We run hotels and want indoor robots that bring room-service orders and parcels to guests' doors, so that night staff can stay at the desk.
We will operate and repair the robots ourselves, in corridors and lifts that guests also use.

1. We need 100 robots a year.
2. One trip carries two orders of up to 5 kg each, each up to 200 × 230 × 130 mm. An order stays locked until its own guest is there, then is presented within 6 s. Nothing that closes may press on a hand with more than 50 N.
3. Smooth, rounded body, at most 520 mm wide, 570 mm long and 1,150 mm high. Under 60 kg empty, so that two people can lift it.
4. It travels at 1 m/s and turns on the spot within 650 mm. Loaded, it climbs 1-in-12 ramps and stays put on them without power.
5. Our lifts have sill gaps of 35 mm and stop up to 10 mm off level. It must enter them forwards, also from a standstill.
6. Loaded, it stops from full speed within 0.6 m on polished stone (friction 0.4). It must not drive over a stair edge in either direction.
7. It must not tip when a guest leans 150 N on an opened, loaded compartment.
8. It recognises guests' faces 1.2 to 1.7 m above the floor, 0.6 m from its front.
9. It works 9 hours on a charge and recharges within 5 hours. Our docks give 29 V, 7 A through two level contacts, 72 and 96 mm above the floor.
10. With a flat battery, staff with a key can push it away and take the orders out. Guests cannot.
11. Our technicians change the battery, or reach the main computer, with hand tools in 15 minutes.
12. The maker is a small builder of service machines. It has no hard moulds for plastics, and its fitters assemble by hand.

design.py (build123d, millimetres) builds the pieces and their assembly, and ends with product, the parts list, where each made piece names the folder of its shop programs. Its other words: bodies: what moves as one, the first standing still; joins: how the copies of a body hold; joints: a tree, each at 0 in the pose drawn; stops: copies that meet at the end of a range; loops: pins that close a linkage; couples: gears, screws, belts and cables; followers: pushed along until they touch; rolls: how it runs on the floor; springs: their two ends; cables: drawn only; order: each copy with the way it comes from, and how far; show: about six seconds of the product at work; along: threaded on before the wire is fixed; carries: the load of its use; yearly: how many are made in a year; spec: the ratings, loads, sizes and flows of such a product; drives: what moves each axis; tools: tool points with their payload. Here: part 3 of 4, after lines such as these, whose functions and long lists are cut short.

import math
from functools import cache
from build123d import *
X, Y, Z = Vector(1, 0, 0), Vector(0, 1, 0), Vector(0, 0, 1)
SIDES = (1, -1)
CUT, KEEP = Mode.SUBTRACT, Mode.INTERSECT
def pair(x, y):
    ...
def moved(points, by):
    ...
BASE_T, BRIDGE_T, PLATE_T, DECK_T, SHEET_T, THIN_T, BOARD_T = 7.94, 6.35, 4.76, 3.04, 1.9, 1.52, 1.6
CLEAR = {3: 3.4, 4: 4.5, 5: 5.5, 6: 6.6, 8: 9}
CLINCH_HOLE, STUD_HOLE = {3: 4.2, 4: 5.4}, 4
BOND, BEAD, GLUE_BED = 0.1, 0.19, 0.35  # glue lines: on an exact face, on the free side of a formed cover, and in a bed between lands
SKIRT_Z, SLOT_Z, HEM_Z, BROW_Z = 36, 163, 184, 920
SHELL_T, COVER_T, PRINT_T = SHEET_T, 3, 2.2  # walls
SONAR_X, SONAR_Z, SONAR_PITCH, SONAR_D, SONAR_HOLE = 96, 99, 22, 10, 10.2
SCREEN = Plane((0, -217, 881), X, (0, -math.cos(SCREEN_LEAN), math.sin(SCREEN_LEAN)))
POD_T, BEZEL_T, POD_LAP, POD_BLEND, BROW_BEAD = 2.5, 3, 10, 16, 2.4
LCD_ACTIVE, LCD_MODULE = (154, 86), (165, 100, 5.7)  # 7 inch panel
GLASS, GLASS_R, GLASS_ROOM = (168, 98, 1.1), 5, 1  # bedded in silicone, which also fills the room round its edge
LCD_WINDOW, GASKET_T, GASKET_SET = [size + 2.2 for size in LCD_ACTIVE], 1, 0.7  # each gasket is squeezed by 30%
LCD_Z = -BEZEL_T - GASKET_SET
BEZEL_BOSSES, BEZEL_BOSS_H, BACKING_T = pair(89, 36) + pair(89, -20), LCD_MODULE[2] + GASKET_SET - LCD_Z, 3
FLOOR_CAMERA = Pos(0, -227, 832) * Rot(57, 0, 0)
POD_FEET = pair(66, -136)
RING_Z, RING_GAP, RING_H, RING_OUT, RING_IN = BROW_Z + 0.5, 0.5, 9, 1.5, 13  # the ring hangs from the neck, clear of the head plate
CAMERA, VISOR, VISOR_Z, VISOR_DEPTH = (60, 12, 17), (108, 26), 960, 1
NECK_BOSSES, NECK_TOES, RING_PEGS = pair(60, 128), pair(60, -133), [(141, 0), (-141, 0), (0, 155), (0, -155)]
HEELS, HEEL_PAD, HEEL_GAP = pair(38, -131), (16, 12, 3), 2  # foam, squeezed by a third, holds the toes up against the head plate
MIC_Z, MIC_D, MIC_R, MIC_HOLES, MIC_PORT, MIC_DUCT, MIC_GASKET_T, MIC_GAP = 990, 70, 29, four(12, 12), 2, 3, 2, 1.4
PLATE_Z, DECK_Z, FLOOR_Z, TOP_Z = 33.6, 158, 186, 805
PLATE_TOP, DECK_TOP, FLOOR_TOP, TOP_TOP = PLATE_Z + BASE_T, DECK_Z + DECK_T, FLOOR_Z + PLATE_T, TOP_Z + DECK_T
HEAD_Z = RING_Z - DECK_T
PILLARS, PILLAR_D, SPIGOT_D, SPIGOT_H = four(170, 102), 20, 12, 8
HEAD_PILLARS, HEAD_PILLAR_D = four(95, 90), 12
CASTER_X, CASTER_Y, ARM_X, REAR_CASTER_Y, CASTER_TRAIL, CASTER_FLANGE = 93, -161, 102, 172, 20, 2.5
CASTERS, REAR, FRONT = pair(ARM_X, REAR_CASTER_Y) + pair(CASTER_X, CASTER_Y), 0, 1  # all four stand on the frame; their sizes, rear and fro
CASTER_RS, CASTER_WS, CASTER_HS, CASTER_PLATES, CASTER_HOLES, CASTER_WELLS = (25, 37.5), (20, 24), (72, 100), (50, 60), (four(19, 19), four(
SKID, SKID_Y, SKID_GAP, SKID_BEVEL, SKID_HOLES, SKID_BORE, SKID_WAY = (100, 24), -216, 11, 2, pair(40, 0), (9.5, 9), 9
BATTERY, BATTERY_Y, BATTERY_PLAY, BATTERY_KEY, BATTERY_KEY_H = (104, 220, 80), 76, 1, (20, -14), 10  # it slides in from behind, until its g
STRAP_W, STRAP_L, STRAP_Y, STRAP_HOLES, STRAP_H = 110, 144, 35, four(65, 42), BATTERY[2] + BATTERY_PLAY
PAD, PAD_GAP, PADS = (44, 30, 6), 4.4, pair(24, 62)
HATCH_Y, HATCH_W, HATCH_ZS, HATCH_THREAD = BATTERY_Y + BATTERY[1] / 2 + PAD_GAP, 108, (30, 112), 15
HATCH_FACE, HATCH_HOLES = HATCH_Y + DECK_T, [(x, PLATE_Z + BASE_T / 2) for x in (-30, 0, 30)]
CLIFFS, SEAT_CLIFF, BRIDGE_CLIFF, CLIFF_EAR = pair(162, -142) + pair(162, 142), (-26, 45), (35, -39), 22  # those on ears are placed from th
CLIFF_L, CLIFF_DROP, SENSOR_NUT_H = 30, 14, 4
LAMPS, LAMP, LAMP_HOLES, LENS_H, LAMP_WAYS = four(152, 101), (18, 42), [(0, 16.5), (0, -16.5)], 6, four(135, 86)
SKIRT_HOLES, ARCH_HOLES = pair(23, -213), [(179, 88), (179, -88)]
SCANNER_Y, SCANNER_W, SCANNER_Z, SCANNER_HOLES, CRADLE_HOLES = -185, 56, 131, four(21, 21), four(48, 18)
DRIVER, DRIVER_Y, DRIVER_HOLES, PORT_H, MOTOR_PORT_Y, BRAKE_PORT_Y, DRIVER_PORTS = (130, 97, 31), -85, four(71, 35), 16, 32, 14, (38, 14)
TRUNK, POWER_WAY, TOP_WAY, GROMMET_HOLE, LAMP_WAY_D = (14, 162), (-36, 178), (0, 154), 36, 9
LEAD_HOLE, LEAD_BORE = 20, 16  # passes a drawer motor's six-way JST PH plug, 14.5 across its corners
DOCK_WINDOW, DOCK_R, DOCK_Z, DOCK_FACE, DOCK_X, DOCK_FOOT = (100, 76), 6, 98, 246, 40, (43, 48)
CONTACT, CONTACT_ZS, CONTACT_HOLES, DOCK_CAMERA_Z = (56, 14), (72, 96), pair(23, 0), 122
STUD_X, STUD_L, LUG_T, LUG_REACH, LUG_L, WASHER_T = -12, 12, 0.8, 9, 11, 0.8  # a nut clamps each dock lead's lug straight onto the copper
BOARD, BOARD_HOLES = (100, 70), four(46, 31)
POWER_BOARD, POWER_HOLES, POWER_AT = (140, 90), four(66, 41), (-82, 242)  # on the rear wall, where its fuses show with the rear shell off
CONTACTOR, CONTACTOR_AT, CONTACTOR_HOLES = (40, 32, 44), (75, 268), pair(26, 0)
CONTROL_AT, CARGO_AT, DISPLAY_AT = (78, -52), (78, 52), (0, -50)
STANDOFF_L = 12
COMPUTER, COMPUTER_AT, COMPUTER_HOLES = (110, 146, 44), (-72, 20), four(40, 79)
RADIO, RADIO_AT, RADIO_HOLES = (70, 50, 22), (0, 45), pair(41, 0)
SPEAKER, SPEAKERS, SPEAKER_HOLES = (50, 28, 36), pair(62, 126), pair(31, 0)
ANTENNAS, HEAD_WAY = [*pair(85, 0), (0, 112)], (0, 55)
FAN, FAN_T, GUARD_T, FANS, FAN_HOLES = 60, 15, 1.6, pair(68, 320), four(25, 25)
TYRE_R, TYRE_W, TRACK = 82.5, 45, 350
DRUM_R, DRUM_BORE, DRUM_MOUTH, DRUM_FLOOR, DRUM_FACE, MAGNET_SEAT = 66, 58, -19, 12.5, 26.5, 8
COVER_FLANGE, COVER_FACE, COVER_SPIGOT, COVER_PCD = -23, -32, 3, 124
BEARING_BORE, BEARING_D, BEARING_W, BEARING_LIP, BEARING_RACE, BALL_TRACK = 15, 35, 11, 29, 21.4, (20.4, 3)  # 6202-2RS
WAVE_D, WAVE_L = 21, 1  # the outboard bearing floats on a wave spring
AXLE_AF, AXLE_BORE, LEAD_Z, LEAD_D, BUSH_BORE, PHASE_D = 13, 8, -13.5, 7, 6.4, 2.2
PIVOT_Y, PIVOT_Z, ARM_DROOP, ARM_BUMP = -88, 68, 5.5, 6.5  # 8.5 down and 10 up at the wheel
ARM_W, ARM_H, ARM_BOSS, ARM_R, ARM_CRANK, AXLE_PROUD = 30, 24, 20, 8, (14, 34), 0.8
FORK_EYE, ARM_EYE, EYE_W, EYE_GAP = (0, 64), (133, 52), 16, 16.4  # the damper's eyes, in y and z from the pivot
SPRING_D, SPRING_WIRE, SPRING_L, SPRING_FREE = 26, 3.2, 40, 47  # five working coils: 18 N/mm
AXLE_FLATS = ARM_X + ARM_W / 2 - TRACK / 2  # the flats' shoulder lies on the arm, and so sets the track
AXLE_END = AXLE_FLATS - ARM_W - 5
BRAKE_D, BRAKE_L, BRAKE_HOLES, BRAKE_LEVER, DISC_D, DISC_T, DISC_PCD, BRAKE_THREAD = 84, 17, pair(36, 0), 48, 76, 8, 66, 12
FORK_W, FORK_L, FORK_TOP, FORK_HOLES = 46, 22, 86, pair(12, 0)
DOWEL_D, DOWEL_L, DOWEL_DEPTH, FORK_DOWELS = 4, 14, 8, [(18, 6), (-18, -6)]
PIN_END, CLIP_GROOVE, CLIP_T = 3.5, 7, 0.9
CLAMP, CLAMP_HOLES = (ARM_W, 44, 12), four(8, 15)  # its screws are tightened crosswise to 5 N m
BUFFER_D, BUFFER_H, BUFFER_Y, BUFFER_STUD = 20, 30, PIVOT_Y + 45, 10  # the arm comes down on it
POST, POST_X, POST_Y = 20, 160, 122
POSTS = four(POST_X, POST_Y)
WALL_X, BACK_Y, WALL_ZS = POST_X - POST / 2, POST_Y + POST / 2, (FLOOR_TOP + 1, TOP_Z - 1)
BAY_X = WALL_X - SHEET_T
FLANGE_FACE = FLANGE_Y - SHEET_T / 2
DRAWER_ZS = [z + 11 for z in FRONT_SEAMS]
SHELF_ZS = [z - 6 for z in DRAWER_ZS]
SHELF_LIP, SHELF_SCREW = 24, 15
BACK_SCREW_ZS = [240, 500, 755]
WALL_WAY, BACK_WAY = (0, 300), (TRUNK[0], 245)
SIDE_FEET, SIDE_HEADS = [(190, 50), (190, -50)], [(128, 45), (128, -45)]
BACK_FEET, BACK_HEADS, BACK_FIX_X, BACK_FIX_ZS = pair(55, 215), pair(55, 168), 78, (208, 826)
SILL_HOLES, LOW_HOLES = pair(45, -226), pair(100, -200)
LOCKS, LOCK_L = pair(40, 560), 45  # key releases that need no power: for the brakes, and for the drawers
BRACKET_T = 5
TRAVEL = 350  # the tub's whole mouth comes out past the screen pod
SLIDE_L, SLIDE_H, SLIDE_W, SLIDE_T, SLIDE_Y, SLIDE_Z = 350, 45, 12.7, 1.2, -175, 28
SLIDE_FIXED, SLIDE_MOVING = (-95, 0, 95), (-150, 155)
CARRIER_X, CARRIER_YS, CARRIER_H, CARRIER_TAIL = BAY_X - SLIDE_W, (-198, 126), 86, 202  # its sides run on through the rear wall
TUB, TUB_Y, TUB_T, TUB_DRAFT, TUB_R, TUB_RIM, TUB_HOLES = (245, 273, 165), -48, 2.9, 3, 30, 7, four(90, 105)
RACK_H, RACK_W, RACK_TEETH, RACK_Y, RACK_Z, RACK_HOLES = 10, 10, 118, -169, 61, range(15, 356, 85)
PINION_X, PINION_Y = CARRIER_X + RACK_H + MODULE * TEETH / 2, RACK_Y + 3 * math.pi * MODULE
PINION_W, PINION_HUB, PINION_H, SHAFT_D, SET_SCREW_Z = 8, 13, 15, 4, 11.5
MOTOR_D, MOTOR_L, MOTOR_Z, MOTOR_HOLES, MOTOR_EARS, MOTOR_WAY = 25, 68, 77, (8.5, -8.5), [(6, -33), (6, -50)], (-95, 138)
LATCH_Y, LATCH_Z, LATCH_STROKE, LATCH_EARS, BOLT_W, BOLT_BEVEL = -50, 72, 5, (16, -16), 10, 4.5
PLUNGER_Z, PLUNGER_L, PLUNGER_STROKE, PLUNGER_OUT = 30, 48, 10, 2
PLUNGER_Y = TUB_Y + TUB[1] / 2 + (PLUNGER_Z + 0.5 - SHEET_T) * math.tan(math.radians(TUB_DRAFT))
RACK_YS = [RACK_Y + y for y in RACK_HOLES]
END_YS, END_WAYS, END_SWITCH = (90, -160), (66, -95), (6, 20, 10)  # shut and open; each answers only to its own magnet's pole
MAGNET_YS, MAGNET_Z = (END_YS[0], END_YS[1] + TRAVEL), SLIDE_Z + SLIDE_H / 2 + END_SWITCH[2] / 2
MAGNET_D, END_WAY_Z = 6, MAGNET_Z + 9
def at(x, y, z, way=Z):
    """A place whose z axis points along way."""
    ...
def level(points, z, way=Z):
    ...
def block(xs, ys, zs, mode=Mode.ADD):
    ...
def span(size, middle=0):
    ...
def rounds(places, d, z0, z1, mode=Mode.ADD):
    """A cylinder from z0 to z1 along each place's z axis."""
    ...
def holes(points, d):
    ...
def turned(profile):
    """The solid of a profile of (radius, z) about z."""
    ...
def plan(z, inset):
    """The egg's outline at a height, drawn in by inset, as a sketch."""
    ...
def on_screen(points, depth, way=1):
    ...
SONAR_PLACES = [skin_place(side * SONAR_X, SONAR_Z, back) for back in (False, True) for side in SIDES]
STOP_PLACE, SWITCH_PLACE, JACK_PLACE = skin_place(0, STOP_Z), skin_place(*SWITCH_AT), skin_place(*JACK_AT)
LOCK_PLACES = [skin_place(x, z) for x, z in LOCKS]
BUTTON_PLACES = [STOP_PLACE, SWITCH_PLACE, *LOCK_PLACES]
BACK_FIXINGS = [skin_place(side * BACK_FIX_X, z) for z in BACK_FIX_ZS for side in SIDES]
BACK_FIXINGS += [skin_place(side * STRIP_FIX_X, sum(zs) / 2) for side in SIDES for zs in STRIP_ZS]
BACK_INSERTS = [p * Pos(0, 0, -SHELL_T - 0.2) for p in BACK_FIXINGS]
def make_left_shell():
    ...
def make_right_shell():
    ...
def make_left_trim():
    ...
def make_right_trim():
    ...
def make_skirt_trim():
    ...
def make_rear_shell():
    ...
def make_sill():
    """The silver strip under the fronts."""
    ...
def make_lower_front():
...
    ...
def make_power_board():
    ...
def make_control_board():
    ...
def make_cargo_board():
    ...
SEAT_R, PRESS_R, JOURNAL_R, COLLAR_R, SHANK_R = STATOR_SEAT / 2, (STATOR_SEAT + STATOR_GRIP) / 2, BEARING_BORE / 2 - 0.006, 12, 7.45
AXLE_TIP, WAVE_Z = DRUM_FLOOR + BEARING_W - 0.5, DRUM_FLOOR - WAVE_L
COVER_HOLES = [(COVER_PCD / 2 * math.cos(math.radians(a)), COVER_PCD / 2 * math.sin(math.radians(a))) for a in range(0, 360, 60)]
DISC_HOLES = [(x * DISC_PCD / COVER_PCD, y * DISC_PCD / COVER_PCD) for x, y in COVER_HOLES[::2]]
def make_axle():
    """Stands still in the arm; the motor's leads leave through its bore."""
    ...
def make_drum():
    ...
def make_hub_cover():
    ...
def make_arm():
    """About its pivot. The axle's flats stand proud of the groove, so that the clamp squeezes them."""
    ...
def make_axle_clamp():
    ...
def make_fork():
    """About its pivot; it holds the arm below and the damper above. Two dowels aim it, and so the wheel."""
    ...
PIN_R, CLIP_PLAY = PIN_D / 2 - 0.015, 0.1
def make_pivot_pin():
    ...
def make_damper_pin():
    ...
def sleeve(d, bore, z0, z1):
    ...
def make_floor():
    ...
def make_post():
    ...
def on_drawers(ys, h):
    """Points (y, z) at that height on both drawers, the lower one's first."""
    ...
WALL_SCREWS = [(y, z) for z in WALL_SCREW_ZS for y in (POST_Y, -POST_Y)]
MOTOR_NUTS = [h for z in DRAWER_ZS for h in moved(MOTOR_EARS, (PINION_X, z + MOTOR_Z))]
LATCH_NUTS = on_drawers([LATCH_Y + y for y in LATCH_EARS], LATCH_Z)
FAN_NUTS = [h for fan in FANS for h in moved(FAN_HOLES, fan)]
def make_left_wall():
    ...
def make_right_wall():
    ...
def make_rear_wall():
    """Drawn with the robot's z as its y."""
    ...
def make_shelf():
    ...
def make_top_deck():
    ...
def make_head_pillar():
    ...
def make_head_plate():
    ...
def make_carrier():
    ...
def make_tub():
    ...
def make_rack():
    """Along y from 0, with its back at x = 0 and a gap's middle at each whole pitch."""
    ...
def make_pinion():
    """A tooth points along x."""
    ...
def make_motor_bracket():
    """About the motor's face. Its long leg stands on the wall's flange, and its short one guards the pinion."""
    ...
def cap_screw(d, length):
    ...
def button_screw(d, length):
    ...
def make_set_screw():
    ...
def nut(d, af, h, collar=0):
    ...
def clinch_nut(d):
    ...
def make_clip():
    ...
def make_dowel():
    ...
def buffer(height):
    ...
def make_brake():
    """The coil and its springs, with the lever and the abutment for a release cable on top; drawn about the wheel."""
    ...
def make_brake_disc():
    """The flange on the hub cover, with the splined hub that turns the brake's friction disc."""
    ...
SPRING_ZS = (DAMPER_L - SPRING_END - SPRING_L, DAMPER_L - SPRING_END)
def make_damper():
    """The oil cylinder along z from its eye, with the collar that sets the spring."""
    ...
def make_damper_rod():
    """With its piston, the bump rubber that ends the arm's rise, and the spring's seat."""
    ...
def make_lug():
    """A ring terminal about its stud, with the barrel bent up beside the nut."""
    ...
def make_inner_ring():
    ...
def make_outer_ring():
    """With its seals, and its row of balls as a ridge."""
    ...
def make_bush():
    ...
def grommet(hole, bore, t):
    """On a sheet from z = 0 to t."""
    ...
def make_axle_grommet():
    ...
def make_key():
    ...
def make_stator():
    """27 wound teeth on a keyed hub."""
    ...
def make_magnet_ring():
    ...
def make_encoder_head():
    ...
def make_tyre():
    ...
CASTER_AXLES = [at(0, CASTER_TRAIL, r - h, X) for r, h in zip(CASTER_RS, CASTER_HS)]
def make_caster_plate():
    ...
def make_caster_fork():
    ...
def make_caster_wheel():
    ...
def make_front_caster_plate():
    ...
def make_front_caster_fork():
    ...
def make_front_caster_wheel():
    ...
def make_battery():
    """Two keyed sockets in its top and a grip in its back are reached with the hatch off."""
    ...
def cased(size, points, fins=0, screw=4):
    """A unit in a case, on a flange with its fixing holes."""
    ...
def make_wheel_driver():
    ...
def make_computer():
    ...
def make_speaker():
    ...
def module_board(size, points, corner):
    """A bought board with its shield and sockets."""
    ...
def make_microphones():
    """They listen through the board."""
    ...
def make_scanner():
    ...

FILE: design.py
def make_sonar():
    """About the skirt's outer face."""
    with BuildPart() as p:
        block(span(40), span(18), (-17, -COVER_T - 2))
        rounds(sonar_eyes([at(0, 0, 0)]), SONAR_D, -COVER_T - 3, -0.5)
    return p.part


def make_cliff_sensor():
    return turned([(0, 0), (6, 0), (6, CLIFF_L - 4), (4, CLIFF_L), (0, CLIFF_L)])


def make_camera():
    """Its glass at y = 0 looks toward -y."""
    with BuildPart() as p:
        block(span(CAMERA[0]), (0, CAMERA[1]), span(CAMERA[2]))
        rounds([at(x, 0, 0, Y) for x in (-20, 0, 20)], 8, 0, 0.6, CUT)
    return p.part


def make_display():
    with BuildPart() as p:
        block(span(LCD_ACTIVE[0]), span(LCD_ACTIVE[1]), (LCD_Z, -GLASS[2] - BOND))
        block(span(LCD_MODULE[0]), span(LCD_MODULE[1]), (LCD_Z - LCD_MODULE[2], LCD_Z))
    return p.part


def make_cover_glass():
    with BuildPart() as p:
        extrude(glass_outline(), -GLASS[2])
    return p.part


def make_light_strip():
    with BuildPart() as p:
        with BuildSketch():
            add(plan(BROW_Z, RING_IN + BOND))
            add(plan(BROW_Z, RING_IN + 2), mode=CUT)
            with Locations((20, 150)):
                Rectangle(6, 20, mode=CUT)
        extrude(amount=8)
    return p.part


def make_antenna():
    with BuildPart() as p:
        Cylinder(20, 12, align=(Align.CENTER, Align.CENTER, Align.MIN))
        fillet(p.edges().group_by(Axis.Z)[-1], 4)
    return p.part


def make_fan():
    with BuildPart() as p:
        with BuildSketch():
            RectangleRounded(FAN, FAN, 4)
            Circle(FAN / 2 - 1.5, mode=CUT)
            holes(FAN_HOLES, CLEAR[4])
        extrude(amount=FAN_T)
        rounds([at(0, 0, 0)], 24, 0, FAN_T - 1)
        for size in (FAN - 2, 3), (3, FAN - 2):
            block(span(size[0]), span(size[1]), (0, 2))
        with Locations((0, 0, 8)), PolarLocations(19, 7):
            Box(16, 12, 1, rotation=(40, 0, 0))
    return p.part


def make_fan_guard():
    with BuildPart() as p:
        with BuildSketch():
            for r in 28, 21, 14, 7:
                Circle(r + GUARD_T / 2)
                Circle(r - GUARD_T / 2, mode=CUT)
            for angle in 45, -45:
                Rectangle(FAN + 6, GUARD_T, rotation=angle)
            with Locations(*FAN_HOLES):
                Circle(4)
            holes(FAN_HOLES, CLEAR[4])
        extrude(amount=GUARD_T)
    return p.part


def make_stop_button():
    return turned([(0, -42), (10, -42), (10, -14), (11, -14), (11, 0), (14.5, 0), (14.5, 5), (8, 7), (8, 12), (20, 13), (20, 18), (14, 23), (0, 24)])


def make_power_switch():
    return turned([(0, -30), (10, -30), (10, -14), (11, -14), (11, 0), (12.5, 0), (12.5, 1), (11, 2), (0, 2)])


def make_release_lock():
    with BuildPart() as p:
        add(turned([(0, -LOCK_L), (10, -LOCK_L), (10, -14), (11, -14), (11, 0), (13, 0), (13, 1.5), (11, 3), (0, 3)]))
        block(span(2), span(9), (-8, 3), CUT)
    return p.part


def make_jack():
    return turned([(0, -13), (3.25, -13), (3.25, -8), (4, -8), (4, 0), (5, 0), (5, 2), (2.9, 2), (2.9, -7), (0, -7)])


SLIDE_END = SLIDE_Y + SLIDE_L
OUTER_BALLS, INNER_BALLS = (-6.5, SLIDE_H / 2 - 3), (-8.5, 15)


def ball_tracks(place, end, mode=Mode.ADD):
    """Two rows of balls along a slide, or the grooves that they run in."""
    play = 0.1 * (mode == CUT)
    rounds([at(place[0], SLIDE_Y, side * place[1], Y) for side in SIDES], 3 + play, -play, end - SLIDE_Y, mode)


def make_slide_rail():
    """The slide's fixed member: on the wall at x = 0, with the drawer toward -x. Each member's lug stops the next after half the travel."""
    with BuildPart() as p:
        block((-10, 0), (SLIDE_Y, SLIDE_END), span(SLIDE_H))
        block((-11, -SLIDE_T), (SLIDE_Y, SLIDE_END - 2), span(2 * OUTER_BALLS[1]), CUT)
        ball_tracks(OUTER_BALLS, SLIDE_END - 2, CUT)
        block((-3.6, 0), span(4, SLIDE_END - 8 - TRAVEL / 2), (8, 14))
        rounds([at(0, y, 0, X) for y in SLIDE_FIXED], CLEAR[4], -2, 1, CUT)
        rounds([at(0, y, 0, X) for y in SLIDE_MOVING], 9, -2, 1, CUT)
    return p.part


def make_slide_middle():
    with BuildPart() as p:
        block((-10.5, -4), (SLIDE_Y, SLIDE_END - 2), span(2 * OUTER_BALLS[1] - 0.2))
        block((-11, -4 - SLIDE_T), (SLIDE_Y, SLIDE_END - 4), span(2 * INNER_BALLS[1]), CUT)
        ball_tracks(OUTER_BALLS, SLIDE_END - 2)
        ball_tracks(INNER_BALLS, SLIDE_END - 4, CUT)
        block((-4, -1.6), (SLIDE_END - 6, SLIDE_END - 2), (8, 14))
        block((-8.5, -4), span(4, SLIDE_END - 10 - TRAVEL / 2), (5, 10))
        rounds([at(0, y, 0, X) for y in SLIDE_FIXED + SLIDE_MOVING], 9, -6, -3, CUT)
    return p.part


def make_slide_runner():
    with BuildPart() as p:
        block((-SLIDE_W, -6.2), (SLIDE_Y, SLIDE_END - 4), span(2 * INNER_BALLS[1] - 0.2))
        block((SLIDE_T - SLIDE_W, 0), (SLIDE_Y, SLIDE_END - 8), span(2 * INNER_BALLS[1] - 7), CUT)
        ball_tracks(INNER_BALLS, SLIDE_END - 4)
        rounds([at(-SLIDE_W, y, 0, X) for y in SLIDE_MOVING], CLEAR[4], -1, 2, CUT)
        rounds([at(-SLIDE_W, y, 0, X) for y in SLIDE_FIXED], 9, -1, 2, CUT)
    return p.part


def make_plunger():
    """Pushes an unlatched drawer out far enough for fingers. Drawn along z from its pin's tip, with the pin pressed in."""
    return turned([(2.55, PLUNGER_OUT), (6, PLUNGER_OUT), (6, PLUNGER_OUT + PLUNGER_L), (0, PLUNGER_OUT + PLUNGER_L), (0, 25), (4.05, 25), (4.05, 18 - PLUNGER_STROKE), (2.55, 18 - PLUNGER_STROKE)])


def make_plunger_pin():
    return turned([(0, 0), (0.5, 0), (2.5, 1), (2.5, 18), (4, 18), (4, 24), (0, 24)])


def make_gearmotor():
    """Its face at z = 0, the shaft pointing down."""
    with BuildPart() as p:
        add(turned([(SHAFT_D / 2 + 0.03, -2), (3.5, -2), (3.5, 0), (MOTOR_D / 2, 0), (MOTOR_D / 2, 23), (12.2, 23), (12.2, 55), (11, 55), (11, MOTOR_L), (0, MOTOR_L), (0, 8), (SHAFT_D / 2 + 0.03, 8)]))
        rounds([at(0, y, 0) for y in MOTOR_HOLES], 3, 0, 6, CUT)
    return p.part


def make_motor_shaft():
    with BuildPart() as p:
        rounds([at(0, 0, 0)], SHAFT_D - 0.02, -18, 7.9)
        block((1.5, 3), span(5), (-19, -4), CUT)
    return p.part


def make_solenoid():
    """On the wall at z = 0; its spring throws the bolt toward -z, and its coil or a release cable draws it back."""
    with BuildPart() as p:
        block(span(20), span(2 * LATCH_EARS[0] + 9), (0, 1.5))
        block(span(20), span(22), (0, 30))
        block(span(BOLT_W + 0.1), span(BOLT_W + 0.1), (0, 8), CUT)
        rounds([at(0, 0, 0)], 16.2, 8, 18 + LATCH_STROKE, CUT)
        rounds([at(0, y, 0) for y in LATCH_EARS], CLEAR[3], -1, 2, CUT)
    return p.part


def make_bolt():
    """Square behind and bevelled in front, so that a drawer is pushed shut and locks without power."""
    tip, half = MOUNT_X - 1.5 - WALL_X, BOLT_W / 2
    with BuildPart() as p:
        with BuildSketch(Plane.YZ):
            Polygon((half, tip), (half, 8), (-half, 8), (-half, tip + BOLT_BEVEL), (half - 1, tip), align=None)
        extrude(amount=half, both=True)
        rounds([at(0, 0, 0)], 16, 8, 18)
    return p.part


def make_end_switch():
    with BuildPart() as p:
        block((0, END_SWITCH[0]), span(END_SWITCH[1]), span(END_SWITCH[2]))
    return p.part


def make_magnet():
    return turned([(0, 0), (MAGNET_D / 2, 0), (MAGNET_D / 2, 3), (0, 3)])


# ---------------------------------------------------------------- where the copies stand

N = None  # in a way from corner to corner: as at the corner before
HOME, FLIP, ROUND = Location(), Rot(0, 180, 0), Rot(0, 0, 180)
HUBS = [Plane((side * TRACK / 2, 0, TYRE_R), Y * side, X * side).location for side in SIDES]
PIVOTS = [Pos(x, PIVOT_Y, PIVOT_Z) for x in ARM_XS]

PINS, DAMPER_PINS = ([Plane(p.position + Vector(0, *eye), Y, X).location for p in PIVOTS for eye in eyes] for eyes in ([(0, 0), FORK_EYE], [ARM_EYE]))
DAMPERS = [Plane(p.position + Vector(0, *FORK_EYE), X, Vector(0, *ARM_EYE) - Vector(0, *FORK_EYE)).location for p in PIVOTS]
CASTER_PLACES = [Pos(x, y, CASTER_HS[k // 2]) for k, (x, y) in enumerate(CASTERS)]
REAR_CASTERS, FRONT_CASTERS = CASTER_PLACES[:2], CASTER_PLACES[2:]
LAMP_PLACES = [Pos(x, y, PLATE_Z) * FLIP * (HOME if x > 0 else ROUND) for x, y in LAMPS]
DRAWERS = [Pos(0, 0, z) for z in DRAWER_ZS]
SLIDES = [Pos(side * BAY_X, 0, z + SLIDE_Z) * (HOME if side > 0 else FLIP) for z in DRAWER_ZS for side in SIDES]
MOTORS = [Pos(PINION_X, PINION_Y, z + MOTOR_Z) for z in DRAWER_ZS]
PINIONS = [Pos(PINION_X, PINION_Y, z + RACK_Z - PINION_W / 2) for z in DRAWER_ZS]
LATCHES = [Plane((-WALL_X, LATCH_Y, z + LATCH_Z), Z, -X).location for z in DRAWER_ZS]
BACK_FACE = BACK_Y + SHEET_T
BAY_BOARD_Z, DISPLAY_Z = FLOOR_Z + STANDOFF_L, TOP_Z + STANDOFF_L
POWER_PLACE, CONTACTOR_PLACE = (Plane((x, y, z), X, Y).location for (x, z), y in ((POWER_AT, BACK_Y + STANDOFF_L), (CONTACTOR_AT, BACK_FACE)))
CONTROL_PLACE, CARGO_PLACE = Pos(*CONTROL_AT, BAY_BOARD_Z), Pos(*CARGO_AT, BAY_BOARD_Z)
PLUNGERS = [at(0, PLUNGER_Y, z + PLUNGER_Z, Y) for z in DRAWER_ZS]
CASTER_CLIFFS = level(SEAT_CLIFFS, CASTER_HS[REAR]) + level(moved(BRIDGE_CLIFFS, (0, CASTER_Y)), CASTER_HS[FRONT])
CLIFF_PLACES = level(CLIFFS, PLATE_Z) + [place * Pos(0, 0, -CLIFF_DROP) for place in CASTER_CLIFFS]
LUGS = [Plane((STUD_X, DOCK_FACE - 2, z), X, -Y).location for z in CONTACT_ZS]
BAY_BOARD_HOLES = moved(BOARD_HOLES, CONTROL_AT) + moved(BOARD_HOLES, CARGO_AT)
TUB_FIXINGS = moved(TUB_HOLES, (0, TUB_Y))


def within(places, inner):
    return [p * q for p in places for q in inner]


def clips(pins, width):
    return within(pins, [Pos(0, 0, side * (width / 2 + CLIP_PLAY + 0.025 + CLIP_T / 2) - CLIP_T / 2) for side in SIDES])


def on_side(points, x, way):
    return [at(x, y, z, way) for y, z in points]


def on_back(points, y, way):
    return [at(x, y, z, way) for x, z in points]


def on_slides(ys, x, way):
    return within(SLIDES, [at(x, y, 0, way) for y in ys])


# Fasteners by their job: the standard part, and the place of each copy
# Screws in the wheels, the suspension, the casters and the drawers' drives go in with medium thread locker
FASTENERS = {
    "Cover screw": ("ISO7380 M4x12", within(HUBS, level(COVER_HOLES, COVER_FLANGE, -Z))),
    "Disc screw": ("ISO7380 M4x20", within(HUBS, level(DISC_HOLES, DRUM_MOUTH))),
    "Brake screw": ("ISO4762 M4x40", within(HUBS, level(BRAKE_HOLES, AXLE_FLATS - ARM_W, -Z))),
    "Clamp screw": ("ISO4762 M6x25", [p for x in ARM_XS for p in level(moved(CLAMP_HOLES, (x, 0)), TYRE_R - AXLE_AF / 2 - CLAMP[2], -Z)]),
    "Seat screw": ("ISO4762 M6x14", level(SEAT_SCREWS, PLATE_TOP + BRIDGE_T)),
    "Fork screw": ("ISO4762 M6x20", level(FORK_SCREWS, PLATE_Z, -Z)),
    "Caster screw": ("ISO4762 M5x8", [p * q for k, p in enumerate(CASTER_PLACES) for q in level(CASTER_HOLES[k // 2], -CASTER_FLANGE, -Z)]),
    "Skid screw": ("ISO4762 M5x20", level(SKID_SCREWS, SKID_GAP + SKID_BORE[1], -Z)),
    "Bridge screw": ("ISO4762 M6x14", level(BRIDGE_SCREWS, PLATE_TOP + BRIDGE_T)),
    "Strap screw": ("ISO4762 M5x8", level(STRAP_SCREWS, PLATE_TOP + THIN_T)),
    "Hatch screw": ("ISO4762 M4x16", on_back(HATCH_HOLES, HATCH_FACE, Y)),
    "Dock screw": ("ISO4762 M4x10", dock_places(HATCH_FACE + BRACKET_T, Y)),
    "Lamp screw": ("ISO7380 M3x12", level(LAMP_SCREWS, PLATE_Z - BOARD_T - LENS_H, -Z)),
    "Pillar screw": ("ISO4762 M6x20", level(PILLARS, PLATE_Z, -Z)),
    "Deck screw": ("ISO4762 M3x6", level(DRIVER_SCREWS, DECK_Z - 2, -Z) + level(CRADLE_SCREWS, DECK_Z - SHEET_T, -Z)),
    "Scanner screw": ("ISO7380 M3x6", level(moved(SCANNER_HOLES, (0, SCANNER_Y)), SCANNER_Z - SHEET_T, -Z)),
    "Board screw": ("ISO7380 M3x6", within([POWER_PLACE], level(POWER_HOLES, BOARD_T)) + level(BAY_BOARD_HOLES, BAY_BOARD_Z + BOARD_T) + level(moved(BOARD_HOLES, DISPLAY_AT), DISPLAY_Z + BOARD_T) + level(MIC_HOLES, MIC_Z - BOARD_T, -Z)),
    "Unit screw": ("ISO4762 M4x8", level(moved(COMPUTER_HOLES, COMPUTER_AT), FLOOR_TOP + 2) + level(SPEAKER_SCREWS + moved(RADIO_HOLES, RADIO_AT), TOP_TOP + 2) + on_back(CONTACTOR_SCREWS, BACK_FACE + 2, Y)),
    "Body screw": ("ISO4762 M6x40", level(PILLARS, FLOOR_TOP)),
    "Post screw": ("ISO4762 M6x16", level(POSTS, FLOOR_Z, -Z) + level(POSTS, TOP_TOP)),
    "Wall screw": ("ISO7380 M5x16", [at(side * (BAY_X - (SHEET_T if z + SHELF_SCREW in SHELF_ZS else 0)), y, z, X * -side) for side in SIDES for y, z in WALL_SCREWS]),
    "Rear wall screw": ("ISO7380 M5x12", [at(x, BACK_FACE, z, Y) for h in BACK_SCREW_ZS for x, z in pair(POST_X, h)]),
    "Fan screw": ("ISO4762 M4x22", [at(x, BACK_FACE + FAN_T + GUARD_T, z, Y) for x, z in FAN_NUTS]),
    "Rail screw": ("ISO7380 M4x6", on_slides(SLIDE_FIXED, -SLIDE_T, -X)),
    "Runner screw": ("ISO7380 M4x6", on_slides(SLIDE_MOVING, SLIDE_T - SLIDE_W, X)),
    "Tub screw": ("ISO7380 M4x8", within(DRAWERS, level(TUB_FIXINGS, SHEET_T + TUB_T))),
    "Rack screw": ("ISO7380 M3x6", on_side(on_drawers(RACK_YS, RACK_Z), MOUNT_X, -X)),
    "Mount screw": ("ISO7380 M4x8", [p for z in DRAWER_ZS for p in mount_places(z, CARRIER_X)]),
    "Motor screw": ("ISO7380 M3x6", within(MOTORS, level([(0, y) for y in MOTOR_HOLES], -SHEET_T, -Z))),
    "Bracket screw": ("ISO4762 M3x6", on_back(MOTOR_NUTS, FLANGE_FACE - SHEET_T, -Y)),
    "Latch screw": ("ISO7380 M3x6", on_side(LATCH_NUTS, -WALL_X - 1.5, -X)),
    "Head screw": ("ISO7380 M5x12", level(HEAD_PILLARS, TOP_Z, -Z) + level(HEAD_PILLARS, RING_Z)),
    "Skirt screw": ("ISO4762 M4x12", level(SKIRT_HOLES, PLATE_Z, -Z) + level(both(ARCH_HOLES), PLATE_Z - BRACKET_T, -Z)),
    "Sill screw": ("ISO7380 M4x8", level(SILL_HOLES, FLOOR_TOP + 3)),
    "Foot screw": ("ISO4762 M4x10", level(BACK_FEET, FLOOR_TOP + BRACKET_T)),
    "Service screw": ("ISO7380 M4x10", service_places(FLANGE_FACE - BRACKET_T, -Y)),
    "Top screw": ("ISO4762 M4x10", level(POD_FEET + both(SIDE_HEADS) + BACK_HEADS, TOP_TOP + BRACKET_T)),
    "Bezel screw": ("ISO4762 M3x6", on_screen(BEZEL_BOSSES, BEZEL_BOSS_H + BACKING_T, -1)),
    "Neck screw": ("ISO4762 M4x8", level(NECK_BOSSES, HEAD_Z, -Z)),
    "Contact screw": ("ISO7380 M3x8", contact_places(DOCK_FACE - 7)),
    "Rear shell screw": ("ISO7380 M4x8", BACK_FIXINGS),
    "Standoff": ("STANDOFF M3x12", on_back(POWER_SCREWS, BACK_Y, Y) + level(BAY_BOARD_HOLES, FLOOR_Z) + level(moved(BOARD_HOLES, DISPLAY_AT), TOP_Z)),
    "Wall nut": ("CLINCH M4", on_slides(SLIDE_FIXED, SHEET_T, X)),
    "Small nut": ("CLINCH M3", on_back(MOTOR_NUTS, FLANGE_FACE + SHEET_T, Y) + on_side(LATCH_NUTS, -BAY_X, X)),
    "Fan nut": ("CLINCH M4", on_back(FAN_NUTS, BACK_Y, -Y)),
    "Contactor nut": ("CLINCH M4", on_back(CONTACTOR_SCREWS, BACK_Y, -Y)),
    "Hatch nut": ("CLINCH M4", dock_places(HATCH_Y, -Y)),
    "Service nut": ("CLINCH M4", service_places(FLANGE_FACE + SHEET_T, Y)),
    "Top nut": ("CLINCH M4", level(TOP_NUTS, TOP_Z, -Z)),
    "Carrier nut": ("CLINCH M4", on_slides(SLIDE_MOVING, -SLIDE_W - SHEET_T, -X)),
    "Tub nut": ("CLINCH M4", within(DRAWERS, level(TUB_FIXINGS, 0, -Z))),
    "Insert": ("INSERT M4x6", level(SKIRT_HOLES, PLATE_TOP, -Z) + BACK_INSERTS[:4] + level(NECK_BOSSES, RING_Z, -Z) + [p for z in DRAWER_ZS for p in mount_places(z)]),
    "Strip insert": ("INSERT M4x6", BACK_INSERTS[4:]),
    "Small insert": ("INSERT M3x4", on_screen(BEZEL_BOSSES, BEZEL_BOSS_H, -1) + level(MIC_HOLES, MIC_Z, -Z)),
    "Rack insert": ("INSERT M3x4", on_side(on_drawers(RACK_YS, RACK_Z), CARRIER_X, -X)),
}


def copies(places, piece):
    return [place * piece for place in places]


def fasteners(name):
    standard, places = FASTENERS[name]
    kind, size = standard.split(" M")
    d, length = (*map(int, size.split("x")), 0)[:2]
    makers = {"ISO4762": lambda: cap_screw(d, length), "ISO7380": lambda: button_screw(d, length), "CLINCH": lambda: clinch_nut(d), "STANDOFF": lambda: sleeve(CLINCH_HOLE[d], d, 0, length), "INSERT": lambda: sleeve(d + 1, d, -length, 0)}
    return copies(places, makers[kind]())


if __name__ == "__main__":
    bearings = within(HUBS, [Pos(0, 0, DRUM_FLOOR), Pos(0, 0, DRUM_MOUTH - BEARING_W)])
    sensor_nuts = level(CLIFFS, PLATE_TOP) + within(CASTER_CLIFFS, [Pos(0, 0, BRIDGE_T)])
    sensor_nuts += on_back(on_drawers([0], PLUNGER_Z), BACK_Y, -Y) + on_back(on_drawers([0], PLUNGER_Z), BACK_FACE, Y)
    lead_grommets = on_side(on_drawers(MOTOR_WAY[:1], MOTOR_WAY[1]), BAY_X, X) + on_side(on_drawers(END_WAYS, END_WAY_Z), -BAY_X, -X)
    assembly = Compound(children=[
        Pos(0, 0, PLATE_Z) * make_base_plate(),  # Base plate-1
        Pos(0, CASTER_Y, PLATE_TOP) * make_caster_bridge(),  # Caster bridge-1
        Pos(*CASTERS[0], PLATE_TOP) * make_caster_seat(),  # Caster seat-1
        Pos(*CASTERS[1], PLATE_TOP) * make_right_caster_seat(),  # Right caster seat-1
        *copies(REAR_CASTERS, make_caster_plate()),  # Caster plate
        *copies(REAR_CASTERS, make_caster_fork()),  # Caster fork
        *copies(within(REAR_CASTERS, [CASTER_AXLES[REAR]]), make_caster_wheel()),  # Caster wheel
        *copies(FRONT_CASTERS, make_front_caster_plate()),  # Front caster plate
        *copies(FRONT_CASTERS, make_front_caster_fork()),  # Front caster fork
        *copies(within(FRONT_CASTERS, [CASTER_AXLES[FRONT]]), make_front_caster_wheel()),  # Front caster wheel
        Pos(0, SKID_Y, SKID_GAP) * make_skid(),  # Skid-1
        *copies(HUBS, make_axle()),  # Axle
        *copies(HUBS, make_key()),  # Key
        *copies(HUBS, make_stator()),  # Stator
        *copies(HUBS, make_magnet_ring()),  # Magnet ring
        *copies(HUBS, make_encoder_head()),  # Encoder head
        *copies(HUBS, sleeve(56, 42, DRUM_MOUTH, DRUM_MOUTH + 2)),  # Encoder ring
        *copies(bearings, make_inner_ring()),  # Inner ring
        *copies(bearings, make_outer_ring()),  # Outer ring
        *copies(HUBS, sleeve(WAVE_D, BEARING_BORE + 0.3, WAVE_Z, DRUM_FLOOR)),  # Wave spring
        *copies(HUBS, make_brake()),  # Brake
        *copies(HUBS, make_brake_disc()),  # Brake disc
        *copies(HUBS, make_drum()),  # Drum
        *copies(HUBS, make_hub_cover()),  # Hub cover
        *copies(HUBS, make_tyre()),  # Tyre
        *copies(within(HUBS, [Pos(0, 0, AXLE_END)]), make_axle_grommet()),  # Axle grommet
        *copies(within(HUBS, [at(0, 0, LEAD_Z, Y)]), sleeve(LEAD_D, BUSH_BORE, AXLE_BORE / 2 + 1, COLLAR_R)),  # Lead bush
        *copies(PIVOTS, make_arm()),  # Arm
        *copies(PIVOTS, make_fork()),  # Fork
        *copies([Pos(x, 0, TYRE_R - AXLE_AF / 2) for x in ARM_XS], make_axle_clamp()),  # Axle clamp
        *copies(within(PIVOTS, [at(side * ARM_W / 2, 0, 0, X * side) for side in SIDES]), make_bush()),  # Bush
        *copies(PINS, make_pivot_pin()),  # Pivot pin
        *copies(DAMPER_PINS, make_damper_pin()),  # Damper pin
        *copies(clips(PINS, FORK_W) + clips(DAMPER_PINS, ARM_W), make_clip()),  # Clip
        *copies(DAMPERS, make_damper()),  # Damper
        *copies(DAMPERS, make_damper_rod()),  # Damper rod
        *copies(within(DAMPERS, [Pos(0, 0, SPRING_ZS[0])]), sleeve(SPRING_D, SPRING_D - 2 * SPRING_WIRE, 0, SPRING_L)),  # Spring
        *copies(level(DOWELS, PLATE_TOP + DOWEL_DEPTH - DOWEL_L), make_dowel()),  # Dowel
        *copies(level(BUFFERS, PLATE_TOP), buffer(BUFFER_H)),  # Buffer
        Pos(*BATTERY_KEY, PLATE_TOP) * buffer(BATTERY_KEY_H),  # Battery key-1
        Plane((0, HATCH_FACE, 0), X, -Y).location * make_battery_hatch(),  # Battery hatch-1
        Pos(0, BATTERY_Y, PLATE_TOP) * make_battery(),  # Battery-1
        *copies([Plane((x, HATCH_Y - PAD_GAP, z), X, Y).location for x, z in PADS], make_battery_pad()),  # Battery pad
        Pos(0, STRAP_Y, PLATE_TOP) * make_battery_strap(),  # Battery strap-1
        *copies(CLIFF_PLACES, make_cliff_sensor()),  # Cliff sensor
        *copies(sensor_nuts, nut(12, 17, SENSOR_NUT_H)),  # Sensor nut
        *copies(level(LAMP_WAYS, PLATE_Z), grommet(LAMP_WAY_D, LAMP_WAY_D - 2, BASE_T)),  # Plate grommet
        *copies(LAMP_PLACES, make_lamp_board()),  # Lamp board
        *copies(within(LAMP_PLACES, [Pos(0, 0, BOARD_T)]), make_lamp_lens()),  # Lamp lens
        *copies(level(PILLARS, PLATE_TOP), make_pillar()),  # Pillar
        Pos(0, 0, DECK_Z) * make_deck(),  # Deck-1
        *copies(level(PILLARS, DECK_TOP), make_spacer()),  # Spacer
        Pos(0, SCANNER_Y, SCANNER_Z) * make_scanner_cradle(),  # Scanner cradle-1
        Pos(0, SCANNER_Y, SCANNER_Z) * make_scanner(),  # Laser scanner-1
        Pos(0, DRIVER_Y, DECK_Z) * FLIP * make_wheel_driver(),  # Wheel driver-1
        CONTACTOR_PLACE * cased(CONTACTOR, CONTACTOR_HOLES),  # Contactor-1
        POWER_PLACE * make_power_board(),  # Power board-1
        *copies([*level([TRUNK, POWER_WAY], DECK_Z), Pos(*TOP_WAY, TOP_Z), Pos(*HEAD_WAY, HEAD_Z)], grommet(GROMMET_HOLE, GROMMET_HOLE - 4, DECK_T)),  # Deck grommet
        *copies(level([TRUNK, POWER_WAY], FLOOR_Z), grommet(GROMMET_HOLE, GROMMET_HOLE - 4, PLATE_T)),  # Floor grommet
        *copies([at(side * BAY_X, *WALL_WAY, X * side) for side in SIDES] + [at(BACK_WAY[0], BACK_Y, BACK_WAY[1], Y)], grommet(GROMMET_HOLE, GROMMET_HOLE - 4, SHEET_T)),  # Wall grommet
        Pos(0, 0, FLOOR_Z) * make_floor(),  # Floor-1
        Pos(*COMPUTER_AT, FLOOR_TOP) * make_computer(),  # Computer-1
        CONTROL_PLACE * make_control_board(),  # Control board-1
        CARGO_PLACE * make_cargo_board(),  # Cargo board-1
        *copies([Pos(x, y, FLOOR_TOP) for x, y in POSTS], make_post()),  # Post
        make_left_wall(),  # Left wall-1
        make_right_wall(),  # Right wall-1
        Plane((0, BACK_FACE, 0), X, -Y).location * make_rear_wall(),  # Rear wall-1
        *copies([Plane((x, BACK_FACE, z), X, Y).location for x, z in FANS], make_fan()),  # Fan
        *copies([Plane((x, BACK_FACE + FAN_T, z), X, Y).location for x, z in FANS], make_fan_guard()),  # Fan guard
        *copies([Pos(0, 0, z) for z in SHELF_ZS], make_shelf()),  # Shelf
        Pos(0, 0, TOP_Z) * make_top_deck(),  # Top deck-1
        *copies(SLIDES, make_slide_rail()),  # Slide rail
        *copies(SLIDES, make_slide_middle()),  # Slide middle
        *copies(SLIDES, make_slide_runner()),  # Slide runner
        *copies(PLUNGERS, make_plunger()),  # Plunger
        *copies(PLUNGERS, make_plunger_pin()),  # Plunger pin
        *copies(DRAWERS, make_carrier()),  # Carrier
        *copies(within(DRAWERS, [Pos(0, TUB_Y, SHEET_T)]), make_tub()),  # Tub
        *copies(within(DRAWERS, [Pos(CARRIER_X, RACK_Y, RACK_Z)]), make_rack()),  # Rack
        *copies(lead_grommets, grommet(LEAD_HOLE, LEAD_BORE, SHEET_T)),  # Lead grommet
        *copies(on_side(on_drawers(MAGNET_YS, MAGNET_Z), -MOUNT_X, -X), make_magnet()),  # Magnet
        *copies([Pos(-BAY_X, y, z) for y, z in on_drawers(END_YS, MAGNET_Z)], make_end_switch()),  # End switch
        *copies(MOTORS, make_motor_bracket()),  # Motor bracket
        *copies(MOTORS, make_gearmotor()),  # Gearmotor
        *copies(MOTORS, make_motor_shaft()),  # Motor shaft
        *copies(PINIONS, make_pinion()),  # Pinion
        *copies(within(PINIONS, [at(5.5, 0, SET_SCREW_Z, X)]), make_set_screw()),  # Set screw
        *copies(LATCHES, make_solenoid()),  # Solenoid
        *copies(LATCHES, make_bolt()),  # Latch bolt
        make_lower_front(),  # Lower front-1
        make_middle_front(),  # Middle front-1
        make_upper_front(),  # Upper front-1
        make_lower_mount(),  # Lower mount-1
        make_left_ear(),  # Left ear-1
        make_right_ear(),  # Right ear-1
        make_middle_mount(),  # Middle mount-1
        make_upper_mount(),  # Upper mount-1
        make_front_skirt(),  # Front skirt-1
        make_rear_skirt(),  # Rear skirt-1
        make_skirt_bracket(),  # Skirt bracket-1
        make_dock_block(),  # Dock block-1
        *copies([Plane((0, DOCK_FACE - 2, z), X, Y).location for z in CONTACT_ZS], make_contact()),  # Contact
        *copies(within(LUGS, [Pos(0, 0, -DECK_T)]), turned([(0, 0), (2, 0), (2, STUD_L - 0.5), (1.55, STUD_L), (0, STUD_L)])),  # Stud
        *copies(LUGS, make_lug()),  # Lug
        *copies(within(LUGS, [Pos(0, 0, LUG_T)]), sleeve(9, 4.3, 0, WASHER_T)),  # Lug washer
        *copies(within(LUGS, [Pos(0, 0, LUG_T + WASHER_T)]), nut(4, 7, 3.2, 1.8)),  # Lug nut
        *copies(SONAR_PLACES, make_sonar()),  # Sonar
        make_left_wheel_cover(),  # Left wheel cover-1
        make_right_wheel_cover(),  # Right wheel cover-1
        make_sill(),  # Sill-1
        make_left_shell(),  # Left shell-1
        make_right_shell(),  # Right shell-1
        make_rear_shell(),  # Rear shell-1
        make_left_trim(),  # Left trim-1
        make_right_trim(),  # Right trim-1
        make_skirt_trim(),  # Skirt trim-1
        make_lower_left_strip(),  # Lower left strip-1
        make_upper_left_strip(),  # Upper left strip-1
        make_lower_right_strip(),  # Lower right strip-1
        make_upper_right_strip(),  # Upper right strip-1
        *copies([HOME, ROUND], make_shell_foot()),  # Shell foot
        *copies([HOME, ROUND], make_shell_head()),  # Shell head
        make_rear_foot(),  # Rear foot-1
        make_rear_head(),  # Rear head-1
        STOP_PLACE * make_stop_button(),  # Stop button-1
        SWITCH_PLACE * make_power_switch(),  # Power switch-1
        *copies(LOCK_PLACES, make_release_lock()),  # Release lock
        *copies(within(BUTTON_PLACES, [Pos(0, 0, -SHELL_T - 0.3)]), sleeve(28, 22, -5, 0)),  # Button nut
        JACK_PLACE * make_jack(),  # Charging socket-1
        JACK_PLACE * Pos(0, 0, -SHELL_T - 4.05) * nut(8, 13, 4),  # Socket nut-1
        make_pod(),  # Screen pod-1
        make_bezel(),  # Bezel-1
        *copies(on_screen([(0, 0)], BEZEL_T + GASKET_T) + on_screen([(0, 0)], BEZEL_BOSS_H), make_display_gasket()),  # Display gasket
        SCREEN.location * make_cover_glass(),  # Cover glass-1
        SCREEN.location * make_display(),  # Display-1
        Pos(*DISPLAY_AT, DISPLAY_Z) * module_board(BOARD, BOARD_HOLES, 3),  # Display board-1
        Pos(*RADIO_AT, TOP_TOP) * cased(RADIO, RADIO_HOLES),  # Radio-1
        *copies([Pos(x, y, TOP_TOP) for x, y in SPEAKERS], make_speaker()),  # Speaker
        *copies(level(HEAD_PILLARS, TOP_TOP), make_head_pillar()),  # Head pillar
        Pos(0, 0, HEAD_Z) * make_head_plate(),  # Head plate-1
        Pos(0, 0, MIC_Z) * FLIP * make_microphones(),  # Microphone array-1
        Pos(0, 0, MIC_Z) * make_microphone_gasket(),  # Microphone gasket-1
        *copies(level(ANTENNAS, RING_Z), make_antenna()),  # Antenna
        Pos(0, 0, RING_Z + RING_GAP) * make_light_ring(),  # Light ring-1

        Pos(0, 0, RING_Z + 1) * make_light_strip(),  # Light strip-1
        make_neck(),  # Neck-1
        *copies(level(HEELS, RING_Z + HEEL_GAP - HEEL_PAD[2]), make_heel_pad()),  # Heel pad
        *copies([FACE_CAMERA, Pos(0, DOCK_FACE - 0.5, DOCK_CAMERA_Z) * ROUND, FLOOR_CAMERA], make_camera()),  # Camera
        make_cap(),  # Cap-1
        *fasteners("Cover screw"),  # Cover screw
        *fasteners("Disc screw"),  # Disc screw
        *fasteners("Brake screw"),  # Brake screw
        *fasteners("Clamp screw"),  # Clamp screw
        *fasteners("Seat screw"),  # Seat screw
        *fasteners("Fork screw"),  # Fork screw
        *fasteners("Caster screw"),  # Caster screw
        *fasteners("Skid screw"),  # Skid screw
        *fasteners("Bridge screw"),  # Bridge screw
        *fasteners("Strap screw"),  # Strap screw
        *fasteners("Hatch screw"),  # Hatch screw
        *fasteners("Dock screw"),  # Dock screw
        *fasteners("Lamp screw"),  # Lamp screw
        *fasteners("Pillar screw"),  # Pillar screw
        *fasteners("Deck screw"),  # Deck screw
        *fasteners("Scanner screw"),  # Scanner screw
        *fasteners("Board screw"),  # Board screw
        *fasteners("Unit screw"),  # Unit screw
        *fasteners("Body screw"),  # Body screw
        *fasteners("Post screw"),  # Post screw
        *fasteners("Wall screw"),  # Wall screw
        *fasteners("Rear wall screw"),  # Rear wall screw
        *fasteners("Fan screw"),  # Fan screw
        *fasteners("Rail screw"),  # Rail screw
        *fasteners("Runner screw"),  # Runner screw
        *fasteners("Tub screw"),  # Tub screw
        *fasteners("Rack screw"),  # Rack screw
        *fasteners("Mount screw"),  # Mount screw
        *fasteners("Motor screw"),  # Motor screw
        *fasteners("Bracket screw"),  # Bracket screw
        *fasteners("Latch screw"),  # Latch screw
        *fasteners("Head screw"),  # Head screw
        *fasteners("Skirt screw"),  # Skirt screw
        *fasteners("Sill screw"),  # Sill screw
        *fasteners("Foot screw"),  # Foot screw
        *fasteners("Service screw"),  # Service screw
        *fasteners("Top screw"),  # Top screw
        *fasteners("Bezel screw"),  # Bezel screw
        *fasteners("Neck screw"),  # Neck screw
        *fasteners("Contact screw"),  # Contact screw
        *fasteners("Rear shell screw"),  # Rear shell screw
        *fasteners("Standoff"),  # Standoff
        *fasteners("Wall nut"),  # Wall nut
        *fasteners("Small nut"),  # Small nut
        *fasteners("Fan nut"),  # Fan nut
        *fasteners("Contactor nut"),  # Contactor nut
        *fasteners("Hatch nut"),  # Hatch nut
        *fasteners("Service nut"),  # Service nut
        *fasteners("Top nut"),  # Top nut
        *fasteners("Carrier nut"),  # Carrier nut
        *fasteners("Tub nut"),  # Tub nut
        *fasteners("Insert"),  # Insert
        *fasteners("Strip insert"),  # Strip insert
        *fasteners("Small insert"),  # Small insert
        *fasteners("Rack insert"),  # Rack insert
    ])


# ---------------------------------------------------------------- the product


def each(name, *which):
    """Names of copies: each("Pin", 1, 4) is Pin-1 to Pin-4; without numbers, all of a fastener."""
    first, last = (which * 2)[:2] if which else (1, len(FASTENERS[name][1]))
    return [f"{name}-{k}" for k in range(first, last + 1)]


def nth(name, k, count=1):
    """The count copies that belong to the k-th wheel, drawer or caster."""
    return each(name, k * count + 1, (k + 1) * count)


def own(k, *names):
    return [f"{name}-{k + 1}" for name in names]


def made(material, finish, *names):
    return {name: {"folder": name.lower().replace(" ", "_"), "material": material, "finish": finish} for name in names}


def unit(name, finish, grams, material="PA6-GF30", **more):
    return {"bought": name, "finish": finish, "material": material, "grams": grams, **more}


def thread(d, pitch, x, y, z0, z1, male=False):
    return {"male": male, "d": d, "pitch": pitch, "from": [x, y, z0], "to": [x, y, z1]}


SILVER, GLOSS, BLACK, BLUE = "#b9b4ac paint", "#141414 plastic", "black paint", "#6f9bff plastic"
SHEET_ALLOY, BAR_ALLOY, STEEL = "aluminium 5052-H32", "aluminium 6061-T6", "mild steel S235"
HUB_MOTOR = "frameless outer-rotor motor 24 V 150 W, 27 slots 30 poles, 5 N m rated 12 N m peak, with Hall sensors"
ENCODER = "magnetic ring encoder 1024 lines 5 V"
CASTER = "swivel plate caster 50 mm polyurethane, 72 high, 40 kg"
FRONT_CASTER = "swivel plate caster 75 mm polyurethane, 100 high, 60 kg"
COIL_OVER = f"coil-over oil damper, 140 between eyes, 14 stroke, 1.5 N s/mm, with compression spring {SPRING_WIRE} x {SPRING_D}, {SPRING_FREE} free, 18 N/mm"
BRAKE = "spring-applied brake 84 x 17, 5 N m, 24 V 10 W to lift and 2.5 W to hold off, with release lever and H7 pilot bores"
SLIDE = "full-extension ball slide 45 x 12.7, 350 long, with rack synchroniser, 35 kg a pair"
PLUNGER = "spring plunger M12 x 1, 10 mm stroke, 14 to 22 N"
TRIM = "soft edge trim 5.4, silver"
GEARMOTOR = "DC motor 25 mm 24 V 10 W with 50:1 gearbox and Hall encoder, 76 rpm 0.4 N m at 0.3 A"
SOLENOID = "solenoid slam bolt 24 V 5 W, 5 mm stroke, sprung shut, with cable release"

pieces = {
    **made(SHEET_ALLOY, SILVER, "Left shell", "Right shell", "Rear shell"),
    **made("ABS", SILVER, "Front skirt", "Rear skirt", "Cap"),
    **made("PC-ABS", GLOSS, "Lower front", "Middle front", "Upper front"),
    **made("ABS", "white plastic", "Tub"),
    **made("PA12", SILVER, "Left wheel cover", "Right wheel cover", "Sill", "Screen pod"),
    **made("PA12", "#141414 paint", "Bezel", "Neck"),
    **made("PA12", "dark grey plastic", "Shell foot", "Shell head", "Rear foot", "Rear head", "Skirt bracket", "Dock block", "Lower mount", "Middle mount", "Upper mount", "Left ear", "Right ear"),
    **made("PA12", "dark grey plastic", "Lower left strip", "Upper left strip", "Lower right strip", "Upper right strip"),
    **made("acrylic", BLUE, "Light ring"),
    **made("PETG", BLUE, "Lamp lens"),
    **made(STEEL, BLACK, "Base plate", "Battery hatch", "Deck"),  # steel below and aluminium above keep the weight low
    **made(STEEL, "zinc steel", "Caster bridge", "Caster seat", "Right caster seat"),
    **made("steel DC01", "zinc steel", "Battery strap", "Motor bracket"),
    **made(SHEET_ALLOY, BLACK, "Floor", "Left wall", "Right wall", "Rear wall", "Shelf", "Carrier", "Top deck", "Head plate", "Scanner cradle"),
    **made(BAR_ALLOY, "aluminium", "Drum", "Hub cover", "Arm", "Fork", "Axle clamp", "Pillar", "Head pillar", "Post"),
    **made(BAR_ALLOY, "black anodised aluminium", "Spacer"),
    **made("steel C45", "blackened steel", "Axle", "Pivot pin", "Damper pin"),
    **made("acetal (POM)", "white plastic", "Rack"),
    **made("acetal (POM)", "black plastic", "Skid"),
    **made("brass C360", "brass", "Pinion"),
    **made("copper", "nickel", "Contact"),
    **made("foam", "dark grey foam", "Battery pad", "Heel pad", "Display gasket", "Microphone gasket"),
    **made("FR4", "green", "Power board", "Control board", "Cargo board", "Lamp board"),
    **{name: {"bought": standard} for name, (standard, _) in FASTENERS.items()},
    "Inner ring": {"bought": "BEARING 6202"},
    "Outer ring": {"bought": "BEARING 6202"},
    "Clip": {"bought": "DIN6799 7"},
    "Dowel": {"bought": f"ISO2338 {DOWEL_D}x{DOWEL_L}"},
    "Set screw": {"bought": "ISO4026 M3x4"},
    "Stud": {"bought": f"STUD M4x{STUD_L}"},
    "Lug washer": {"bought": "ISO7089 M4"},
    "Lug nut": {"bought": "ISO10511 M4"},
    "Lug": unit("crimp ring terminal M4 for 2.5 mm2, tinned, bent square", "tin", 1.5, "copper"),
    "Magnet": {"bought": "MAGNET 6x3"},
    "Charging socket": {"bought": "JACK 5.5x2.1"},
    "Socket nut": {"bought": "ISO4035 M8x1"},
    "Key": unit("parallel key DIN 6885 A 6 x 6 x 14", "steel", 3, "steel C45"),
    "Stator": unit(HUB_MOTOR, "copper", 980, "steel DC01"),
    "Magnet ring": unit(HUB_MOTOR, "steel", 330, "steel DC01"),
    "Encoder head": unit(ENCODER, "green plastic", 10),
    "Encoder ring": unit(ENCODER, "dark grey plastic", 9),
    "Tyre": unit("solid rubber tyre 6.5 inch, 165 x 45", "black rubber", 370, "rubber"),
    "Bush": unit("flanged polymer bush 8 x 10 x 10", "#d8c890 plastic", 1, "acetal (POM)"),
    "Brake": unit(BRAKE, "zinc steel", 480, STEEL, threads=[thread(4, 0.7, x, y, AXLE_FLATS, AXLE_FLATS + BRAKE_THREAD) for x, y in BRAKE_HOLES]),
    "Brake disc": unit(BRAKE, "aluminium", 110, BAR_ALLOY, threads=[thread(4, 0.7, x, y, COVER_FACE, COVER_FACE - DISC_T) for x, y in DISC_HOLES]),
    "Wave spring": unit("wave spring washer 15 x 21, 2 high when free, 60 N at 1", "blackened steel", 0.5, "spring steel"),
    **{
        name: unit(f"rubber buffer {BUFFER_D} x {h} with M6 x {BUFFER_STUD} stud", "black rubber", grams, "rubber", threads=[thread(6, 1, 0, 0, 0, -BUFFER_STUD, True)])
        for name, h, grams in (("Buffer", BUFFER_H, 17), ("Battery key", BATTERY_KEY_H, 9))
    },
    "Left trim": unit(TRIM + ", cut for the left shell", "#b9b4ac plastic", 16, "TPE"),
    "Right trim": unit(TRIM + ", cut for the right shell", "#b9b4ac plastic", 16, "TPE"),
    "Skirt trim": unit(TRIM + ", cut for the skirt", "#b9b4ac plastic", 10, "TPE"),
    "Axle grommet": unit("cable grommet for an 8 mm bore", "black rubber", 1, "rubber"),
    "Lead bush": unit("insulating cable bush 7 x 7", "white plastic", 0.1, "PA6"),
    "Plate grommet": unit("grommet 9 for 8 mm plate", "black rubber", 0.5, "rubber"),
    "Lead grommet": unit(f"grommet {LEAD_HOLE} for 2 mm sheet", "black rubber", 1.2, "rubber"),
    "Sensor nut": unit("lock nut M12 x 1, 17 across flats", "nickel", 4, "brass C360", threads=[thread(12, 1, 0, 0, 0, SENSOR_NUT_H)]),
    "Fan guard": unit("wire finger guard 60", "chrome", 7, STEEL),
    "Deck grommet": unit("grommet 36 for 3 mm sheet", "black rubber", 3, "rubber"),
    "Floor grommet": unit("grommet 36 for 5 mm sheet", "black rubber", 3, "rubber"),
    "Wall grommet": unit("grommet 36 for 2 mm sheet", "black rubber", 3, "rubber"),
    "Caster plate": unit(CASTER, "zinc steel", 80, STEEL),
    "Caster fork": unit(CASTER, "zinc steel", 70, STEEL),
    "Caster wheel": unit(CASTER, "dark grey plastic", 45, "PA6"),
    "Front caster plate": unit(FRONT_CASTER, "zinc steel", 105, STEEL),
    "Front caster fork": unit(FRONT_CASTER, "zinc steel", 100, STEEL),
    "Front caster wheel": unit(FRONT_CASTER, "dark grey plastic", 95, "PA6"),
    "Damper": unit(COIL_OVER, "black anodised aluminium", 60, BAR_ALLOY),
    "Damper rod": unit(COIL_OVER, "chrome", 45, "steel C45"),
    "Spring": unit(COIL_OVER, "red paint", 32, "spring steel"),
    "Slide rail": unit(SLIDE, "zinc steel", 170, "steel DC01"),
    "Slide middle": unit(SLIDE, "zinc steel", 150, "steel DC01"),
    "Slide runner": unit(SLIDE, "zinc steel", 100, "steel DC01"),
    "Plunger": unit(PLUNGER, "blackened steel", 28, STEEL, threads=[thread(12, 1, 0, 0, PLUNGER_OUT, PLUNGER_OUT + PLUNGER_L, True)]),
    "Plunger pin": unit(PLUNGER, "white plastic", 1, "acetal (POM)"),
    "Gearmotor": unit(GEARMOTOR, "steel", 105, "steel DC01", threads=[thread(3, 0.5, 0, y, 0, 6) for y in MOTOR_HOLES]),
    "Motor shaft": unit(GEARMOTOR, "steel", 3, "steel C45"),
    "Solenoid": unit(SOLENOID, "zinc steel", 50, "steel DC01"),
    "Latch bolt": unit(SOLENOID, "steel", 15, "steel C45"),
    "End switch": unit("Hall end switch 5 V, self-adhesive", "black plastic", 3),
    "Battery": unit("lithium-ion pack 24 V 24 Ah, 30 A, charged at up to 10 A, with protection board, thermistor and CAN gauge", "#2850a0 plastic", 3300, "ABS"),
    "Wheel driver": unit("dual hub servo driver 24 V, 15 A a channel, CAN, with two brake outputs", "black anodised aluminium", 420, BAR_ALLOY),
    "Contactor": unit("DC contactor 50 A, coil 24 V 2 W, with auxiliary contact", "black plastic", 120),
    "Laser scanner": unit("laser scanner 20 m, 5 V 2 W, USB", "black plastic", 190, "PC", threads=[thread(3, 0.5, x, y, 0, 6) for x, y in SCANNER_HOLES]),
    "Computer": unit("fanless navigation computer 12 V 18 W", "dark grey paint", 850, BAR_ALLOY),
    "Cliff sensor": unit("infrared floor sensor M12 x 1, 12 V 0.2 W", "nickel", 18, "brass C360", threads=[thread(12, 1, 0, 0, 0, CLIFF_L - 4, True)]),
    "Sonar": unit("ultrasonic ranger 12 V 0.2 W, RS485", "black plastic", 14, "ABS"),
    "Camera": unit("depth and colour camera 5 V 1.5 W, USB", "#0c0c10 plastic", 20, "PC"),
    "Display": unit("7 inch touch display 1024 x 600, 5 V 2.5 W", "#3530d0 plastic", 150, "glass"),
    "Cover glass": unit("toughened cover glass 168 x 98 x 1.1", "clear", 45, "glass"),
    "Display board": unit("display and voice computer module 24 V 5 W", "green plastic", 70, "FR4"),
    "Microphone array": unit("six-microphone array 5 V 0.5 W, USB", "green plastic", 20, "FR4"),
    "Radio": unit("Wi-Fi, cellular and lift radio router 24 V 2 W", "dark grey paint", 110, BAR_ALLOY),
    "Antenna": unit("self-adhesive puck antenna", "black plastic", 18, "ABS"),
    "Speaker": unit("boxed speaker 4 ohm 10 W", "black plastic", 70, "ABS"),
    "Light strip": unit("blue LED strip 8 mm, 24 V 3 W, self-adhesive", "white plastic", 20, "silicone"),
    "Fan": unit("fan 60 x 15, 24 V 1 W", "black plastic", 35),
    "Stop button": unit("emergency stop button 22 mm, two NC contacts 24 V 3 A, turn to release", "red plastic", 45, threads=[thread(22, 1, 0, 0, 0, -14, True)]),
